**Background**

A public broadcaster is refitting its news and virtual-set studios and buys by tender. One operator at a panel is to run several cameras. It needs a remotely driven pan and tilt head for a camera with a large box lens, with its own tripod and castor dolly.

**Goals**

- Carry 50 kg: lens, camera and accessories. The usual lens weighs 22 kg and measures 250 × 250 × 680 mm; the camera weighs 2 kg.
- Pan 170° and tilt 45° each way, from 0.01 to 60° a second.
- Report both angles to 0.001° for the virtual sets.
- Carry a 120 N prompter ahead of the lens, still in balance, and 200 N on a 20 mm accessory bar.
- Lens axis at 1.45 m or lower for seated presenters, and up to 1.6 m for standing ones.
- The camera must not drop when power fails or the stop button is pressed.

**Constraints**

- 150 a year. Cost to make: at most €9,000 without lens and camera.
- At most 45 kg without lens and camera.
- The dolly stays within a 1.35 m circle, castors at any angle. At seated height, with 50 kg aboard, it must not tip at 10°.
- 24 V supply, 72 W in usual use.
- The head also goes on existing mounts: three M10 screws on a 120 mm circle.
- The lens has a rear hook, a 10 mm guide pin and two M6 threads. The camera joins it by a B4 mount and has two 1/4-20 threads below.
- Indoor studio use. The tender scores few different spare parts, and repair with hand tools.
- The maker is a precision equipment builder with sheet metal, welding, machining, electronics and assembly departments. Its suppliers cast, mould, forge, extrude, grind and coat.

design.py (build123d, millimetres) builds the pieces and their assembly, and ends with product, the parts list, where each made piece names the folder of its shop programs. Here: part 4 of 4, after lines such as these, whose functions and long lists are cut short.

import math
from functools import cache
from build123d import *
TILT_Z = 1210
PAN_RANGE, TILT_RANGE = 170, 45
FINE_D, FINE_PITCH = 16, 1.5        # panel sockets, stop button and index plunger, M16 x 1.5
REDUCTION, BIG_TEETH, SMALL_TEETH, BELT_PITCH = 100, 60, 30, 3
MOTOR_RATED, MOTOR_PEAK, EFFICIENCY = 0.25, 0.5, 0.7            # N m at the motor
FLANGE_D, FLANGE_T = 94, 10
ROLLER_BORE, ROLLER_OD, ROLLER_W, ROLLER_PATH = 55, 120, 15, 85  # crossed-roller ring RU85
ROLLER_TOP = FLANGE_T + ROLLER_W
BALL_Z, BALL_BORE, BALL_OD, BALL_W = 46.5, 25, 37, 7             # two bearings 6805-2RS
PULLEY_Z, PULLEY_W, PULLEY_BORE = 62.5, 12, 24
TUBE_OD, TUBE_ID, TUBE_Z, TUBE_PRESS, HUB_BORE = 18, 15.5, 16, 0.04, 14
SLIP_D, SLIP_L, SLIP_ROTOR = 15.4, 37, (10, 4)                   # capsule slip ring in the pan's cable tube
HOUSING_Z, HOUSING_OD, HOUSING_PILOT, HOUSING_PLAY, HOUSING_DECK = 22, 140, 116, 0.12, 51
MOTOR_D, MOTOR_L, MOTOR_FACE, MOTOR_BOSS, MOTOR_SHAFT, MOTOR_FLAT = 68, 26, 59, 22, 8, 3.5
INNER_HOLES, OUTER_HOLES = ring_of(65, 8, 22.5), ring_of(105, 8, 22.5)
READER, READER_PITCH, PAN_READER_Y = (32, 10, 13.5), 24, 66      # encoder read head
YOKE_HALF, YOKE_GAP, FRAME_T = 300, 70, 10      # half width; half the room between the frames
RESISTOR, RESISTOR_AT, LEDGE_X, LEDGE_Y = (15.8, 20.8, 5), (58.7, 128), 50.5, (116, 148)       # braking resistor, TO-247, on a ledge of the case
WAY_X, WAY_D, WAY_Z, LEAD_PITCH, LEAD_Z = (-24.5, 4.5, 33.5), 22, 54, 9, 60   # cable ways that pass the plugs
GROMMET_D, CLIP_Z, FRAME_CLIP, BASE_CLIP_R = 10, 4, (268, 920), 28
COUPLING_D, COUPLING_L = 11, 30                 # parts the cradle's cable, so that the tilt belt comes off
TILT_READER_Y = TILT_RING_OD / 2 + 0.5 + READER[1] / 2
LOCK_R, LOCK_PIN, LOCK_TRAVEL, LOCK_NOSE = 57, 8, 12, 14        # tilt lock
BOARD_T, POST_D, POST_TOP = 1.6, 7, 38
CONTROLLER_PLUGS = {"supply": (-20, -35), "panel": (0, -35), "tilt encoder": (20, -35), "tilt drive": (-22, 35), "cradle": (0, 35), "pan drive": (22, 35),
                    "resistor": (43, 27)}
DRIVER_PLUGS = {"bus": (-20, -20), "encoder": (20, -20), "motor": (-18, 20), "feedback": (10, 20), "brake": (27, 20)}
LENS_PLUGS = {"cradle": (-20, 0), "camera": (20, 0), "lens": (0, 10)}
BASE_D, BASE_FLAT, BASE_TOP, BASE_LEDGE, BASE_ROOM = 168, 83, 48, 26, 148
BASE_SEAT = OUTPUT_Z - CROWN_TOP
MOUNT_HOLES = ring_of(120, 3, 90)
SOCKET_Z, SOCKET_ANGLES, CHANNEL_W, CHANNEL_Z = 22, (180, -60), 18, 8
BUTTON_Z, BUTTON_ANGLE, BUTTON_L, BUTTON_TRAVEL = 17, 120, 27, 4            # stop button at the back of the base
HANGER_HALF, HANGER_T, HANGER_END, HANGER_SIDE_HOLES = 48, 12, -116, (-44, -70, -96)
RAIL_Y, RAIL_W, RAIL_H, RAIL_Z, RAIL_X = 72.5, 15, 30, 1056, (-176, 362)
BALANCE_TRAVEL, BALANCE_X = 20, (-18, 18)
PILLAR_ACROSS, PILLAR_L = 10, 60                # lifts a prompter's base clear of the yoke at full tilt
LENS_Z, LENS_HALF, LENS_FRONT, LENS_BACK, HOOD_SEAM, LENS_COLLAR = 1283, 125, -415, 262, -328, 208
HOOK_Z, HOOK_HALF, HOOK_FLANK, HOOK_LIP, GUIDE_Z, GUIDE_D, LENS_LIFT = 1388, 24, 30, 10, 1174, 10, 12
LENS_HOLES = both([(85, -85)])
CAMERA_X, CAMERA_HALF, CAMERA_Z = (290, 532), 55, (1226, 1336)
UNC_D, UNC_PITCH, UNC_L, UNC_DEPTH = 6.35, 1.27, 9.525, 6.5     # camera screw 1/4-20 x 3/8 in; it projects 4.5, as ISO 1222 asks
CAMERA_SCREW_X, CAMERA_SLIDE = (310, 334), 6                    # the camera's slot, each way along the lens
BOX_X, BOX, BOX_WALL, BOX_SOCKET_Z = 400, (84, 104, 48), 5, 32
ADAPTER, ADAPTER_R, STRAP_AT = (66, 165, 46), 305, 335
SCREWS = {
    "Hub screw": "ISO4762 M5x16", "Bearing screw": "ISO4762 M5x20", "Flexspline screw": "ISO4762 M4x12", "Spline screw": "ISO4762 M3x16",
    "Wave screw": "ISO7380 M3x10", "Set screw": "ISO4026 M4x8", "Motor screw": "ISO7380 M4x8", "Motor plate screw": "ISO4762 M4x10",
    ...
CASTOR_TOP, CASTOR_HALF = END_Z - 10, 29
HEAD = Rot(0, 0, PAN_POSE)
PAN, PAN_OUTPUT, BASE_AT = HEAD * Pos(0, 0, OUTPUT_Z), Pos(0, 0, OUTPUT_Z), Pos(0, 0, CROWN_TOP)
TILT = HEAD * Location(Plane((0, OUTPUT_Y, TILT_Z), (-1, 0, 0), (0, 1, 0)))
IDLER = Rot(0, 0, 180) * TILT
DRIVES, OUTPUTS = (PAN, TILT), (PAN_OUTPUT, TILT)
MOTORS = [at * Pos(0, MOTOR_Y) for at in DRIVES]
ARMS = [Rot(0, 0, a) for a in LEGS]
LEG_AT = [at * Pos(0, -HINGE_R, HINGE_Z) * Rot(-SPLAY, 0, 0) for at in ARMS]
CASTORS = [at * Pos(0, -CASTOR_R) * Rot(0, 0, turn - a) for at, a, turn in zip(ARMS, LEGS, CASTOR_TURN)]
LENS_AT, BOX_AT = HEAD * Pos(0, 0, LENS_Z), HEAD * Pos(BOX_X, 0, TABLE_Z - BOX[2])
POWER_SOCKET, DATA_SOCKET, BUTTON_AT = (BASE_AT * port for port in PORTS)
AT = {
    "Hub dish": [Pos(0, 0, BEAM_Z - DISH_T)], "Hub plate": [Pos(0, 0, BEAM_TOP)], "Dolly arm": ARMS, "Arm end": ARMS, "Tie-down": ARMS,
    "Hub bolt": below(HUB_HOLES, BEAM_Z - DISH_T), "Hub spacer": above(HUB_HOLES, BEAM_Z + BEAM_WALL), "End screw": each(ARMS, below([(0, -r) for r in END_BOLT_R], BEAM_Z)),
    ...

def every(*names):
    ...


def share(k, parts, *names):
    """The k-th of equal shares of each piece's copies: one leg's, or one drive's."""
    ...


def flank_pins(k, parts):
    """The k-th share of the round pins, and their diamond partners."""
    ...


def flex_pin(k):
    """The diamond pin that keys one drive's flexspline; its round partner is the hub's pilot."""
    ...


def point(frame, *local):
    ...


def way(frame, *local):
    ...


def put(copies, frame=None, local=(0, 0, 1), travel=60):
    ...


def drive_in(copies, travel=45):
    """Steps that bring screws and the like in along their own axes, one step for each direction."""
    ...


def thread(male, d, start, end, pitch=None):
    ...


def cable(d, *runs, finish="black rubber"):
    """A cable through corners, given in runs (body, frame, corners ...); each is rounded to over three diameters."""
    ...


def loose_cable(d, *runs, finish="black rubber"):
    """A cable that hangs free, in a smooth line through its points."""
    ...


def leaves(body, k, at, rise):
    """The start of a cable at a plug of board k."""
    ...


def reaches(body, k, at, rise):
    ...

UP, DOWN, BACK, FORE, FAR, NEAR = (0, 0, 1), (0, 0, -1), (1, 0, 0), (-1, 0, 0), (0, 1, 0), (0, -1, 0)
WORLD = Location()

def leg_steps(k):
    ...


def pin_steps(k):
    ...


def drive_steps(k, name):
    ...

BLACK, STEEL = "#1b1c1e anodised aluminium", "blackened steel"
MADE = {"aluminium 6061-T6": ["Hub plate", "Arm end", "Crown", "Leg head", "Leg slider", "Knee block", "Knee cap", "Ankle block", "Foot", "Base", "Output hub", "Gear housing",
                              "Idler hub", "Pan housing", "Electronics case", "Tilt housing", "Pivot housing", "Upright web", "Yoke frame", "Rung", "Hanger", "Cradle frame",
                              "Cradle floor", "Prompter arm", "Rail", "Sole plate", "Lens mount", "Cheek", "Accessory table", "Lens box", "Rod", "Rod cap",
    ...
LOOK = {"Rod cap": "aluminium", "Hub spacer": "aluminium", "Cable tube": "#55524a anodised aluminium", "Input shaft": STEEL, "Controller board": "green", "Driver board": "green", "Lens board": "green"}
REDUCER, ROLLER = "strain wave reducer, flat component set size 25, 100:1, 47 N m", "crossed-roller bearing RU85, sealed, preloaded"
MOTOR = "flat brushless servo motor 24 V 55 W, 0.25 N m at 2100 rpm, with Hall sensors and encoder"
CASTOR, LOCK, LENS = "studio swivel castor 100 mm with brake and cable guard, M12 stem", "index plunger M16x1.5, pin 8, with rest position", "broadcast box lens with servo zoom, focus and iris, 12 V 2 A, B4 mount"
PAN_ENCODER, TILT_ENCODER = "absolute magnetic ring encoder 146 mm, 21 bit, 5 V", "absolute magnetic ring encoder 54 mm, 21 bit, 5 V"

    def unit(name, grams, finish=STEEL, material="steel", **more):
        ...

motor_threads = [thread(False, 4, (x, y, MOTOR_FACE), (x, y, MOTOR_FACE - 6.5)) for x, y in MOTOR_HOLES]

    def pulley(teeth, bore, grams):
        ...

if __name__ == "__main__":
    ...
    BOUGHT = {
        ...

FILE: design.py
        "Main bearing inner ring": unit(ROLLER, 380, "steel", threads=[thread(False, 5, (x, y, FLANGE_T), (x, y, ROLLER_TOP)) for x, y in INNER_HOLES]),
        "Main bearing outer ring": unit(ROLLER, 620, "steel"),
        "Flexspline": unit(REDUCER, 40, "steel"), "Circular spline": unit(REDUCER, 125, "steel"), "Wave generator": unit(REDUCER, 75, "steel"),
        "Input bearing inner ring": unit("ball bearing 6805-2RS", 8, "steel"), "Input bearing outer ring": unit("ball bearing 6805-2RS", 14, "steel"),
        "Idler bearing inner ring": unit("ball bearing 6006-2RS", 42, "steel"), "Idler bearing outer ring": unit("ball bearing 6006-2RS", 76, "steel"),
        "Wave spring": unit("wave spring washer for a 55 mm bearing, 3 mm free", 3, "steel", "spring steel"),
        "Big pulley": pulley(BIG_TEETH, PULLEY_BORE, 62), "Small pulley": pulley(SMALL_TEETH, MOTOR_SHAFT, 17), "Belt": unit("timing belt HTD 357-3M-9", 8, "black rubber", "rubber"),
        "Pan motor stator": unit(MOTOR, 260, "black paint", threads=motor_threads), "Pan motor rotor": unit(MOTOR, 130, "steel"),
        "Tilt motor stator": unit(MOTOR + " and power-off brake 0.6 N m", 260, "black paint", threads=motor_threads),
        "Tilt motor rotor": unit(MOTOR + " and power-off brake 0.6 N m", 130, "steel"), "Tilt motor brake": unit(MOTOR + " and power-off brake 0.6 N m", 150, "black paint"),
        "Pan encoder ring": unit(PAN_ENCODER + ", scale", 70, "steel"), "Pan read head": unit(PAN_ENCODER + ", read head", 10, "#2b4a8c plastic", "PBT"),
        "Tilt encoder ring": unit(TILT_ENCODER + ", scale", 45, "steel"), "Tilt read head": unit(TILT_ENCODER + ", read head", 10, "#2b4a8c plastic", "PBT"),
        "Pillar": unit("hexagonal spacer pillar 10x60, M6 thread in both ends", 12, "aluminium", "aluminium",
                       threads=[thread(False, 6, (0, 0, 0), (0, 0, 15)), thread(False, 6, (0, 0, PILLAR_L), (0, 0, PILLAR_L - 15))]),
        "Buffer": unit("self-adhesive bumper 10x3, 90 Shore A", 0.3, "black rubber", "rubber"), "Pan buffer": unit("self-adhesive polyurethane bumper strip 6x12x5, 90 Shore A", 0.4, "black rubber", "rubber"),
        "Label": unit("self-adhesive polycarbonate label 90x50x0.5, printed", 3, "#d8b51c plastic", "PC"),
        "Grommet": unit("grommet 5x10x3", 1, "black rubber", "rubber"), "Encoder grommet": unit("grommet 4x10x3", 1, "black rubber", "rubber"),
        "Box grommet": unit("grommet 5x10x5", 1, "black rubber", "rubber"), "Way grommet": unit("slit grommet 22x6 for two 4 mm leads", 3, "black rubber", "rubber"),
        "Lead bush": unit("sleeve grommet 3.2x4.5x15", 1, "black rubber", "rubber"), "Cable coupling": unit("in-line plug and socket, 7 poles, 4 A", 5, "black plastic", "PA6"),
        "Base clip": unit("adhesive cable clip 4 mm", 1, "black plastic", "PA6"), "Frame clip": unit("adhesive cable clip 5 mm", 1, "black plastic", "PA6"),
        "Camera screw": unit("socket cap screw 1/4-20 UNC x 3/8 in", 5, threads=[thread(True, UNC_D, (0, 0, 0), (0, 0, -UNC_L), UNC_PITCH)]),
        "Lock body": unit(LOCK, 52, threads=[thread(True, FINE_D, (0, 0, -HANGER_T), (0, 0, LOCK_NOSE), FINE_PITCH)]), "Lock pin": unit(LOCK, 40),
        "Lens body": unit(LENS, 19000, "#202322 paint", "aluminium", threads=[thread(False, 6, (LENS_BACK, y, z), (LENS_BACK - 16, y, z)) for y, z in LENS_HOLES]),
        "Lens hood": unit(LENS, 900, "#202322 paint", "aluminium"), "Lens glass": unit(LENS, 2100, "#10162e glass", "glass"),
        "Camera": unit("box camera with B4 mount, 15 V 35 W", 1900, "#19191a paint", "aluminium",
                       threads=[thread(False, UNC_D, (x, 0, CAMERA_Z[0] - LENS_Z), (x, 0, CAMERA_Z[0] - LENS_Z + UNC_DEPTH), UNC_PITCH) for x in CAMERA_SCREW_X])}
    BRIGHT = ("Frame screw", "Cradle screw", "Rod screw")
    GEARING = REDUCTION * BIG_TEETH / SMALL_TEETH * EFFICIENCY
    OUTPUT = ("Output hub", "Cable tube", "Main bearing inner ring", "Flexspline", "Hub screw", "Flexspline screw")
    INPUT = ("Wave generator", "Input shaft", "Big pulley", "Input bearing inner ring", "Wave screw", "Shaft seal")
    TOP = LEAD_Z - POST_TOP             # height of the cable runs over a board
    LEAD_X = [x + side * LEAD_PITCH / 2 for x in WAY_X for side in (-1, 1)]
    CLIPPED = YOKE_GAP - CLIP_Z, FRAME_CLIP[0]
    LOW, SLIP_TOP = CHANNEL_Z + CLIP_Z - BASE_SEAT, TUBE_Z + SLIP_L + SLIP_ROTOR[1]
    IN_BASE = [(74, 0, 2), (62, 0, 2), (42, 0, LOW), (2.5, 0, LOW), (2.5, 0, TUBE_Z)]
    C, D = CONTROLLER_PLUGS, DRIVER_PLUGS

    product = {
        "name": "Robotic broadcast camera head on tripod and dolly",
        "yearly": 150,
        "pieces": {**{name: {"folder": name.lower().replace(" ", "_"), "material": material, "finish": LOOK.get(name, BLACK)} for material, names in MADE.items() for name in names},
                   **BOUGHT, **{name: {"bought": size, "finish": "stainless steel" if name in BRIGHT else STEEL} for name, size in SCREWS.items()}},
        "bodies": {
            "stand": ["Hub plate-1"],
            **{f"castor {k + 1}": share(k, 3, "Castor fork", "Castor pedal") for k in range(3)},
            **{f"wheel {k + 1}": share(k, 3, "Castor wheel") for k in range(3)},
            "yoke": every("Gear housing", "Main bearing outer ring", "Circular spline", "Belt", "Input bearing outer ring", "Bearing screw", "Spline screw", "Housing screw",
                          "Pan motor stator", "Tilt motor stator", "Tilt motor brake", "Motor plate", "Motor screw", "Motor plate screw", "Pan read head", "Tilt read head",
                          "Pan reader screw", "Tilt reader screw", "Pan housing", "Electronics case", "Tilt housing", "Pivot housing", "Upright web", "Idler bearing outer ring",
                          "Wave spring", "Bearing retainer", "Retainer screw", "Pan lid", "Case lid", "Tilt lid", "Pivot cover", "Lid screw", "Cover screw", "Lock quadrant", "Quadrant screw",
                          "Buffer", "Grommet", "Encoder grommet", "Way grommet", "Lead bush", "Frame clip", "Cable coupling", "Controller board", "Driver board",
                          "Yoke frame", "Rung", "Frame screw", "Gear O-ring", "Slip ring rotor", "Pan stop pin", "Label", "Braking resistor", "Resistor screw",
                          "Level") + every("Board screw")[:12] + flank_pins(0, 2),
            "pan input": share(0, 2, *INPUT) + ["Set screw-1"], "pan rotor": ["Pan motor rotor-1", "Small pulley-1", "Set screw-2"],
            "tilt input": share(1, 2, *INPUT) + ["Set screw-3"], "tilt rotor": ["Tilt motor rotor-1", "Small pulley-2", "Set screw-4"],
            "cradle": share(1, 2, *OUTPUT) + every("Dowel")[1:] + every("Output screw")[6:] + every(
                "Idler hub", "Idler bearing inner ring", "Tilt encoder ring", "Hanger", "Lock body", "Cradle frame", "Cradle floor", "Cradle screw", "Prompter arm", "Arm screw",
                "Shelf screw", "Shelf washer", "Prompter shelf", "Pillar", "Pillar screw", "Lock guard", "Guard screw") + flank_pins(1, 2) + flex_pin(1),
            "button": ["Stop button head-1"], "lock": ["Lock pin-1"],
            "carriage": every("Rail", "Balance washer", "Balance screw", "Sole plate", "Lens mount", "Cheek", "Sole screw", "Cheek screw", "Cheek dowel", "Camera riser", "Riser screw", "Accessory table",
                              "Lens box", "Box screw", "Box grommet", "Payload socket", "Payload plug", "Lens board", "Rod", "Rod cap", "Rod screw", "Lens body", "Lens hood",
                              "Lens glass", "Lens screw", "Camera", "Camera screw", "Riser washer", "Table screw") + every("Board screw")[12:]},
        "joins": [
            *[[tube, holder, "glue"] for k in range(3) for name, holders in (("Upper tube", ("Leg head", "Knee block")), ("Middle tube", ("Leg slider", "Ankle block")), ("Lower tube", ("Foot", "Tube stop")))
              for tube in share(k, 3, name) for holder in share(k, 3, *holders)],
            # Each leg hinges on the crown and telescopes in two stages, held by its two levers and wing knobs; it is listed closed and clamped
            *[[tube, f"Knee cap-{k + 1}", "clamp"] for k in range(3) for tube in share(k, 3, "Middle tube")],
            # The balls swivel in their cups, so each leg is set by itself to level the head; with the straps unhooked the tripod lifts off
            *[join for k in (1, 2, 3) for join in ([f"Ball stud-{k}", f"Arm end-{k}", "rests"], [f"Tie-down-{k}", f"Foot-{k}", "tie"])],
            ["Adapter strap-1", "Mains adapter-1", "tie"], ["Adapter strap-1", "Dolly arm-3", "tie"],
            *[[copy, seat, "press"] for k in (0, 1) for name, holder in (("Cable tube", "Output hub"), ("Shaft seal", "Wave generator"))
              for copy in share(k, 2, name) for seat in share(k, 2, holder)],
            *[[pin, seat, "press"] for k, seat in enumerate(every("Pan housing", "Tilt housing", "Pivot housing", "Hanger", "Cradle floor")) for pin in flank_pins(k, 6)],
            *[[pin, hub, "press"] for k, hub in enumerate(every("Output hub")) for pin in flex_pin(k)],
            ["Pan stop pin-1", "Pan housing-1", "press"], ["Slip ring stator-1", "Cable tube-1", "glue"], ["Level-1", "Case lid-1", "glue"],
            *[[pad, seat, "glue"] for name, seat in (("Pan buffer", "Base-1"), ("Label", "Case lid-1")) for pad in every(name)],
            *[[dowel, hub, "press"] for dowel, hub in zip(every("Dowel", "Cheek dowel"), every("Output hub", "Idler hub") + 2 * every("Sole plate", "Lens mount"))],
            *[[race, seat, how] for k in (0, 1) for side, name, how in (("inner", "Input shaft", "press"), ("outer", "Gear housing", "glue"))
              for race in share(k, 2, f"Input bearing {side} ring") for seat in share(k, 2, name)],
            ["Lead bush-1", "Pan housing-1", "press"], ["Idler bearing inner ring-1", "Idler hub-1", "glue"], ["Tilt encoder ring-1", "Idler hub-1", "glue"], ["Pan encoder ring-1", "Base-1", "glue"],
            *[[buffer, "Lock quadrant-1", "glue"] for buffer in every("Buffer")],
            *[[clip, holder, "glue"] for clip, holder in zip(every("Base clip", "Frame clip"), 3 * every("Base") + every("Yoke frame"))]],
        "joints": [
            # Supply and signals cross the pan on the slip ring. Its padded stop, 0.7 degrees past the controller's limits, guards the video lead and keeps the encoder within one turn.
            {"name": "pan", "type": "hinge", "on": "stand", "moves": "yoke", "at": point(PAN, 0, 0, FLANGE_T + ROLLER_W / 2), "axis": UP, "range": [-PAN_RANGE, PAN_RANGE]},
            # The shelf is fixed where it clears the yoke over the whole tilt, and its pillars lift a prompter's base clear.
            {"name": "tilt", "type": "hinge", "on": "yoke", "moves": "cradle", "at": point(HEAD, 0, 0, TILT_Z), "axis": way(TILT, *UP), "range": [-TILT_RANGE, TILT_RANGE]},
            *[{"name": f"{name} {kind}", "type": "hinge", "on": "yoke", "moves": f"{name} {kind}", "at": point(at, 0, 0, BALL_Z + BALL_W), "axis": way(at, *UP)}
              for k, name in enumerate(("pan", "tilt")) for kind, at in (("input", DRIVES[k]), ("rotor", MOTORS[k]))],
            {"name": "balance", "type": "slide", "on": "cradle", "moves": "carriage", "at": point(HEAD, 0, 0, RAIL_Z), "axis": way(HEAD, *BACK), "range": [-BALANCE_TRAVEL, BALANCE_TRAVEL],
             "holds_by": ["Rail-1", "Cradle floor-1"]},
            # The plunger's own spring, and the notch that parks it, are left out
            {"name": "tilt lock", "type": "slide", "on": "cradle", "moves": "lock", "at": point(IDLER, 0, -LOCK_R, 0), "axis": way(IDLER, *UP), "range": [0, LOCK_TRAVEL],
             "holds_by": ["Lock pin-1", "Lock body-1"]},
            # The stop button latches, and is turned to release it; its spring and latch are left out
            {"name": "stop button", "type": "slide", "on": "stand", "moves": "button", "at": point(BUTTON_AT, 0, 0, 0), "axis": way(BUTTON_AT, *DOWN), "range": [0, BUTTON_TRAVEL],
             "holds_by": ["Stop button head-1", "Stop button body-1"]},
            # Each castor's pedal brakes its swivel and wheel; it is listed with the fork, released
            *[{"name": f"swivel {k + 1}", "type": "hinge", "on": "stand", "moves": f"castor {k + 1}", "at": point(at, 0, 0, CASTOR_TOP), "axis": UP} for k, at in enumerate(CASTORS)],
            *[{"name": f"wheel {k + 1}", "type": "hinge", "on": f"castor {k + 1}", "moves": f"wheel {k + 1}", "at": point(at, 0, 0, 0), "axis": way(at, *UP)} for k, at in enumerate(AT["Castor wheel"])]],
        "stops": [{"joint": "balance", "at": -BALANCE_TRAVEL, "between": ["Balance screw-1", "Cradle floor-1"]}, {"joint": "balance", "at": BALANCE_TRAVEL, "between": ["Balance screw-3", "Cradle floor-1"]},
                  *[{"joint": "tilt lock", "at": end, "between": ["Lock pin-1", "Lock body-1"]} for end in (0, LOCK_TRAVEL)],
                  *[{"joint": "stop button", "at": end, "between": ["Stop button head-1", "Stop button body-1"]} for end in (0, BUTTON_TRAVEL)]],
        "couples": [couple for k, (name, sense) in enumerate((("pan", 1), ("tilt", -1)), 1) for couple in (
            {"follows": f"{name} input", "drive": name, "ratio": sense * REDUCTION, "between": [f"Wave generator-{k}", f"Flexspline-{k}"], "unit": True},
            {"follows": f"{name} rotor", "drive": f"{name} input", "between": [f"Small pulley-{k}", f"Big pulley-{k}"], "belt": f"Belt-{k}"})],
        "drives": [{"joint": name.lower(), "by": [f"{name} motor stator-1", f"{name} motor rotor-1"], "rated": MOTOR_RATED * GEARING, "peak": MOTOR_PEAK * GEARING, "speed": 60, "brake": name == "Tilt"}
                   for name in ("Pan", "Tilt")],
        "tools": [{"on": "Lens mount-1", "at": point(HEAD, 0, 0, LENS_Z), "payload_kg": 50}],
        # Rails: 24 V, 10 A and 16 A peak, from the mains adapter through the power socket and 7 + 7 ways of the slip ring to the controller's 15 A fuse (cables 1, 3 and 22).
        #   Both motors at rated load take 5.5 A and at peak 11 A; camera, lens, brake and logic take 3.7 A: 9.2 A in all, and 14.7 A for the second of a hard start.
        #   24 V 12 A drive bus, cut by the controller's 16 A stop relay, with CAN and the stop line, to each driver (cables 7 and 11).
        #   Over 26.3 V a comparator switches the braking resistor across that bus (cable 25); it takes 100 W, with the relay open or shut.
        #   24 V 1 A stop line, through the stop button's first contact (cables 23 and 24). It alone feeds the relay's coil, both drivers' gate supplies and the tilt brake,
        #   so the button stops the bridges and sets the brake even while a motor feeds the bus. Its second contact goes to the processor, which compares the two.
        #   15 V 3 A from the controller's converter and 24 V 2 A to the lens board (cables 15 and 16), which feeds the camera 15 V and the lens 12 V 2 A,
        #   sets zoom, focus and iris, and passes the serial link between camera and lens (17 to 20).
        #   Each board makes its own 3.3 V, and the controller and drivers 5 V for the encoders. Panel link, tracking and the bridge's 24 V: cables 2, 4 and 23.
        # Pan motor, 6 A peak: pan driver, cable 8; its Hall sensors and encoder: cable 9; pan read head: pan driver, cable 6.
        # Tilt motor, 6 A peak: tilt driver, cable 12; Hall sensors and encoder: cable 13; brake, 0.3 A: tilt driver, cable 14; tilt read head: controller, cable 10.
        # Video leaves the camera outside, in a loop down the right leg that is long enough for the whole pan (cable 5).
        # Leads that pass a round grommet get their plug housings after threading; those round which a belt runs unplug at the boards or at the coupling.
        # The processor also drops the relay on the panel's stop command, or when the link falls silent.
        # The panel's lead plugs into the bridge, and the mains cord (cable 21) runs on to the wall; both runs are left out
        "cables": [
            loose_cable(5, ("stand", ARMS[2], (0, -ADAPTER_R - 88, 198), (0, -ADAPTER_R - 96, 198), (22, -416, 202), (46, -396, 212), (50, -310, 226), (50, -268, 256), (54, -262, 330), (58, -256, 420)),
                        ("stand", LEG_AT[2], (58, 18, -310), (58, 18, -220), (68, 20, -160), (82, 14, -110), (84, 0, -62)),
                        ("stand", WORLD, (-148, -14, 745), (-154, -4, 773), (-152, -1, 789), (-144, 0, 799)), ("stand", POWER_SOCKET, (0, 0, 52), (0, 0, 50))),
            loose_cable(5, ("stand", DATA_SOCKET, (0, 70, 22), (0, 80, 22)), ("stand", LEG_AT[1], (-118, -52, -12), (-136, -40, -44), (-124, -31, -67), (-111, -30, -70), (-105, -30, -70)), finish="#22324f rubber"),
            *[cable(4, ("stand", Rot(0, 0, angle) * PAN_OUTPUT, *IN_BASE), finish=finish) for angle, finish in zip(SOCKET_ANGLES, ("red plastic", "#35568f plastic"))],
            loose_cable(4, ("carriage", HEAD, (400, 30, CAMERA_Z[0]), (400, 30, 1215), (396, 52, 1190), (372, 110, 1170), (330, 135, 1110), (250, 110, 1035), (140, 25, 1030)),
                        ("cradle", HEAD, (104, 8, 990)), ("yoke", HEAD, (104, 12, 930), (102, 8, 860)),
                        ("stand", LEG_AT[1], (22, -80, -10), (48, -46, -120), (56, -22, -250), (50, -16, -360), (22, -16, -398), (-8, -16, -360), (-24, -16, -260), (-38, -18, -175),
                         (-56, -22, -138), (-72, -28, -122), (-76, -30, -109), (-76, -30, -105))),
            cable(3, ("yoke", PAN, (0, PAN_READER_Y - 1, HOUSING_Z), (0, PAN_READER_Y - 1, 44), (0, 61, LEAD_Z), (0, 83, LEAD_Z), (-10, 94, LEAD_Z), (-10, 170, LEAD_Z), (-20, 190, LEAD_Z)),
                  reaches("yoke", 1, D["encoder"], TOP)),
            cable(5, leaves("yoke", 0, C["pan drive"], TOP + 5), reaches("yoke", 1, D["bus"], TOP + 5), finish="red plastic"),
            cable(4, leaves("yoke", 1, D["motor"], TOP - 6), ("yoke", PAN, (LEAD_X[5], 176, 54), (LEAD_X[5], 140, LEAD_Z), (LEAD_X[5], 30, LEAD_Z), (40, -45, 61), (24, -68, 46), (17, -80.5, 46)), finish="#d9731a plastic"),
            cable(4, leaves("yoke", 1, D["feedback"], TOP - 6), ("yoke", PAN, (-12, 136, 54), (LEAD_X[0], 108, LEAD_Z), (LEAD_X[0], 50, LEAD_Z), (-40, 25, 58), (-40, -45, 57), (-24, -68, 46), (-17, -80.5, 46))),
            cable(4, ("yoke", IDLER, (READER[0] / 2, TILT_READER_Y, 58), (33, TILT_READER_Y - 3, 58), (42, -2, 58), (20, -26, 58), (20, -56, 58), (62, -90, 50), (62, -235, 50), (62, -270, 36), (62, -320, 36)),
                  ("yoke", PAN, (55, -225, 44), (40, -185, 44), (40, -150, 44), (47, -130, 44), (47, -75, 44), (34, -48, 55), (34, 25, 55), (LEAD_X[4], 50, LEAD_Z), (LEAD_X[4], 83, LEAD_Z)),
                  reaches("yoke", 0, C["tilt encoder"], TOP)),
            cable(5, leaves("yoke", 0, C["tilt drive"], TOP), ("yoke", PAN, (-40, 225, 58), (-40, 266, 58), (-CLIPPED[0], CLIPPED[1], 84), (-CLIPPED[0], CLIPPED[1], 140)),
                  ("yoke", TILT, (40, -240, 66), (40, -215, 66), (20, -190, 70)), reaches("yoke", 2, D["bus"], 32)),
            cable(4, leaves("yoke", 2, D["motor"], 24), ("yoke", TILT, (8, -176, 62), (8, -152, 48), (8, -143, 48)), finish="#d9731a plastic"),
            cable(4, leaves("yoke", 2, D["feedback"], 24), ("yoke", TILT, (-10, -176, 62), (-10, -152, 48), (-10, -142.5, 48))),
            cable(3, leaves("yoke", 2, D["brake"], 20), ("yoke", TILT, (-27, -176, 58), (-24, -150, 46), (-20, -137.5, 46))),
            cable(5, leaves("yoke", 0, C["cradle"], TOP), ("yoke", PAN, (40, 222, 58), (40, 266, 58), (*CLIPPED, 84), (*CLIPPED, 140)),
                  ("yoke", TILT, (-40, -240, 66)), ("yoke", AT["Cable coupling"][0], (0, 0, 0))),
            cable(5, ("yoke", AT["Cable coupling"][0], (0, 0, COUPLING_L)), ("yoke", TILT, (-40, -175, 66), (-44, -140, 72), (-44, -60, 79), (-44, 2.5, 79), (3.5, 2.5, 79), (3.5, 2.5, 50)),
                  ("cradle", TILT, (3.5, 2.5, 0), (3.5, 2.5, -34), (3.5, -75, -34)), ("cradle", HEAD, (0, 150, 1104), (-92, 150, 1104), (-92, 104, 1100), (120, 100, 1092)),
                  ("carriage", HEAD, (190, 70, 1096), (230, 30, 1144)), ("carriage", BOX_AT, (-34, 30, BOX_SOCKET_Z)), reaches("carriage", 3, LENS_PLUGS["cradle"], 24)),
            cable(3, leaves("carriage", 3, LENS_PLUGS["camera"], 24), ("carriage", BOX_AT, (BOX[0] / 2 - BOX_WALL, 0, BOX_SOCKET_Z)), finish="red plastic"),
            cable(3, leaves("carriage", 3, LENS_PLUGS["lens"], 24), ("carriage", BOX_AT, (0, BOX[1] / 2 - BOX_WALL, BOX_SOCKET_Z))),
            loose_cable(5, ("carriage", AT["Payload plug"][0], (0, 70, 22), (0, 78, 22)), ("carriage", HEAD, (490, 98, 1146), (515, 60, 1152), (516, 10, 1172), (499, -12, 1200), (495, -15, 1218), (495, -15, CAMERA_Z[0]))),
            cable(4, ("carriage", AT["Payload plug"][1], (0, 70, 22), (0, 160, 22)), ("carriage", HEAD, (240, 74, LENS_Z - LENS_HALF))),
            loose_cable(6, ("stand", ARMS[2], (0, -ADAPTER_R + 126, 190), (0, -ADAPTER_R + 134, 190), (-24, -152, 192), (-46, -185, 172), (-42, -280, 134), (-10, -370, 116), (30, -392, 122), (42, -366, 144),
                            (36, -STRAP_AT, 160))),
            cable(4, ("yoke", PAN, (-2.2, -1, SLIP_TOP), (-2.5, -5, 78.5), (-15, 35, 78.5), (LEAD_X[1], 62, LEAD_Z)), reaches("yoke", 0, C["supply"], TOP), finish="red plastic"),
            cable(4, ("yoke", PAN, (2.2, -1, SLIP_TOP), (2.5, -5, 78.5), (6, 38, 78.5), (LEAD_X[3], 62, LEAD_Z), (LEAD_X[3], 84, LEAD_Z)), reaches("yoke", 0, C["panel"], TOP), finish="#35568f plastic"),
            cable(4, ("stand", Rot(0, 0, BUTTON_ANGLE) * PAN_OUTPUT, (BASE_FLAT - BUTTON_L, 0, BUTTON_Z - BASE_SEAT), (50, 0, BUTTON_Z - BASE_SEAT), (38, 0, LOW), (18, 0, LOW), (3, -3, LOW), (3, -3, TUBE_Z)),
                  finish="#d8b51c plastic"),
            cable(3, leaves("yoke", 0, C["resistor"], TOP), ("yoke", PAN, (RESISTOR_AT[0], 172, LEAD_Z), (RESISTOR_AT[0], 168, 41), (RESISTOR_AT[0], RESISTOR_AT[1] + RESISTOR[1] - 6, 41)), finish="#d9731a plastic")],
        # The harness is threaded at mid travel, before the lids go on; the cradle's lead keeps a bight for the carriage's travel.
        # The screws of the drives go in with a sealing threadlocker, as do the set screws, hinge screws, ball studs and castor stems.
        "order": [
            put("Hub dish-1"), put(every("Dolly arm"), WORLD), put(every("Hub spacer"), WORLD), put("Hub plate-1", WORLD), *drive_in(every("Hub bolt"), 70),
            *[put(f"Arm end-{k + 1}", at, NEAR) for k, at in enumerate(ARMS)], *drive_in(every("End screw")),
            *[put(share(k, 3, "Castor stem", "Castor fork", "Castor pedal", "Castor wheel"), WORLD, DOWN) for k in range(3)],
            {"group": "tripod", "steps": [put("Crown-1"), *[step for k, at in enumerate(LEG_AT) for step in (leg_steps(k), put(f"@leg {k + 1}", at, DOWN))], *drive_in(every("Hinge screw"))]},
            put("@tripod", WORLD), *[put(f"Tie-down-{k + 1}", at, NEAR) for k, at in enumerate(LEG_AT)], *drive_in(every("Strap screw")),
            {"group": "head", "steps": [
                put("Pan housing-1"), *pin_steps(0), *drive_in(every("Pan stop pin")), *drive_steps(0, "pan"), put(every("Slip ring stator", "Slip ring rotor"), PAN, UP, 70),
                *drive_in(every("Lead bush", "Pan read head"), 20), *drive_in(every("Pan reader screw")),
                {"group": "base", "steps": [put("Base-1"), put(every("Pan encoder ring", "Base clip"), WORLD), put(every("Pan buffer"), WORLD), *drive_in(every("Power socket", "Data socket")),
                                            put(every("Stop button body", "Stop button head"), BUTTON_AT)]},
                put("@base", WORLD, DOWN), *drive_in(every("Output screw")[:6]),
                {"group": "electronics", "steps": [put("Electronics case-1"), put(["Controller board-1", "Driver board-1"], PAN), *drive_in(every("Board screw")[:8]), *drive_in(every("Grommet")[:2]),
                                                   put("Braking resistor-1", PAN), *drive_in(every("Resistor screw"))]},
                {"group": "far upright", "steps": [put("Tilt housing-1"), *pin_steps(1), *drive_steps(1, "tilt"), put("Driver board-2", TILT), *drive_in(every("Board screw")[8:12]), *drive_in(every("Grommet")[2:]),
                                                   {"group": "far hanger", "steps": [put("Hanger-1"), *pin_steps(3)]}, put("@far hanger", TILT, DOWN), *drive_in(every("Output screw")[6:12])]},
                {"group": "near upright", "steps": [
                    put("Pivot housing-1"), *pin_steps(2), *drive_in(["Encoder grommet-2"]), put("Wave spring-1", IDLER, DOWN), put(every("Idler bearing inner ring", "Idler bearing outer ring"), IDLER, DOWN),
                    put("Wave spring-2", IDLER, DOWN), put("Bearing retainer-1", IDLER, DOWN), *drive_in(every("Retainer screw")),
                    put("Lock quadrant-1", IDLER, DOWN), *drive_in(every("Quadrant screw")), put(every("Buffer"), IDLER, DOWN),
                    put("Idler hub-1", IDLER, DOWN, 70), put("Dowel-3", IDLER, DOWN), put("Tilt encoder ring-1", IDLER), put("Tilt read head-1", IDLER), *drive_in(every("Tilt reader screw")),
                    {"group": "near hanger", "steps": [put("Hanger-2"), *pin_steps(4), put("Lock guard-1", IDLER), *drive_in(every("Guard screw"))]},
                    put("@near hanger", IDLER, DOWN), *drive_in(every("Output screw")[12:]), put(every("Lock body", "Lock pin"), IDLER, DOWN)]},
                # Each block goes on its pins in the front frame, and is screwed to it before the next one comes
                *drive_in(["Encoder grommet-1"]), put("Yoke frame-1", HEAD, FORE), *drive_in(every("Frame screw")[:5]),
                *[step for copies, first, last in (("@electronics", 5, 7), ("@far upright", 7, 10), ("@near upright", 10, 12), ("Upright web-1", 12, 15), ("Rung-1", 15, 17))
                  for step in (put(copies, HEAD, BACK, 160), *drive_in(every("Frame screw")[first:last]))],
                put("Yoke frame-2", HEAD, BACK), *drive_in(every("Frame screw")[17:]), *drive_in(every("Way grommet"), 10),
                put(every("Frame clip"), HEAD, FAR), put("Cable coupling-1", TILT), *[{"put": copies, "path": [[0, 0, 75], way(HEAD, 180, 0, 0)]} for copies in (every("Case lid"), every("Lid screw")[6:10])],
                put(every("Level", "Label"), PAN), put("Pan lid-1", PAN), put("Tilt lid-1", TILT), put("Pivot cover-1", IDLER), *drive_in(every("Lid screw")[:6], 450), *drive_in(every("Lid screw")[10:] + every("Cover screw")),
                {"group": "cradle front", "steps": [put("Cradle frame-1"), put(every("Prompter arm"), HEAD, FORE), *drive_in(every("Arm screw"))]},
                put("@cradle front", HEAD, FORE), *drive_in(every("Cradle screw")[:6]), {"group": "floor", "steps": [put("Cradle floor-1"), *pin_steps(5)]},
                put("@floor", HEAD, BACK), *drive_in(every("Cradle screw")[6:9]), put("Cradle frame-2", HEAD, BACK), *drive_in(every("Cradle screw")[9:]),
                put("Prompter shelf-1", HEAD, FORE, 120), *drive_in(every("Shelf washer")), *drive_in(every("Shelf screw")), put(every("Pillar"), HEAD), *drive_in(every("Pillar screw")),
                {"group": "supporter", "steps": [
                    # The cheeks' dowels place the lens mount, which is free to slide on the sole plate until they are on; only then is it screwed to the sole
                    put("Sole plate-1"), put(every("Rail"), HEAD, DOWN), *drive_in(every("Sole screw")[2:]), put("Lens mount-1", HEAD), *drive_in(every("Cheek dowel")),
                    {"group": "near cheek", "steps": [put("Cheek-1"), *drive_in(["Rod-1"]), *drive_in(["Rod cap-1"]), *drive_in(every("Rod screw"))]},
                    {"group": "lens interface", "steps": [put("Lens box-1"), put("Lens board-1", HEAD), *drive_in(every("Board screw")[12:]), *drive_in(every("Box grommet", "Payload socket")),
                                                          put("Accessory table-1", HEAD), *drive_in(every("Box screw")), *drive_in(every("Payload plug"))]},
                    put("@near cheek", HEAD, NEAR), put("@lens interface", HEAD, BACK, 220), *drive_in(every("Table screw")[:2]), put("Cheek-2", HEAD, FAR),
                    *drive_in(every("Cheek screw") + every("Table screw")[2:]), *drive_in(every("Sole screw")[:2])]},
                put("@supporter", HEAD, UP, 200), *drive_in(every("Balance washer"), 65), *drive_in(every("Balance screw"), 65)]},
            put("@head", WORLD), *[{"put": [copy], "path": [[0, 0, -200], [9 * x, 9 * y, 0]]} for copy, (x, y) in zip(every("Mounting screw"), MOUNT_HOLES)],
            *drive_in(every("Power plug", "Data plug")),
            {"put": every("Lens body", "Lens hood", "Lens glass"), "path": [[0, 0, LENS_LIFT], way(HEAD, -400, 0, 0)]}, *drive_in(every("Lens screw")),
            {"group": "camera", "steps": [put("Camera-1"), put("Camera riser-1", HEAD, DOWN), *drive_in(every("Camera screw"))]},
            put("@camera", HEAD, BACK, 120), *drive_in(every("Riser washer")), *drive_in(every("Riser screw")),
            put("Network bridge-1", LEG_AT[1], NEAR), *drive_in(every("Bridge screw")), put("Mains adapter-1", ARMS[2], BACK, 90), {"put": ["Adapter strap-1"], "in_place": "tied"}],
        "show": [{"move": {"pan": 50, "tilt": 20}, "seconds": 1.5}, {"move": {"pan": -120, "tilt": -25}, "seconds": 3}, {"move": {"pan": -35, "tilt": 35}, "seconds": 1.5},
                 {"move": {"pan": 0, "tilt": 0}, "seconds": 1}],
        "spec": {"grams": 66000, "volts": 24, "watts": 72, "mates": [["Base-1", "M10"]],
                 "loads": [{"on": "Lens mount-1", "newtons": 490, "way": DOWN, "at": point(HEAD, 0, 0, LENS_Z)}, {"on": "Prompter shelf-1", "newtons": 120, "way": DOWN},
                           {"on": "Rod-1", "newtons": 200, "way": DOWN}, *[{"joint": name, "newton_metres": MOTOR_PEAK * GEARING} for name in ("pan", "tilt")]]}}
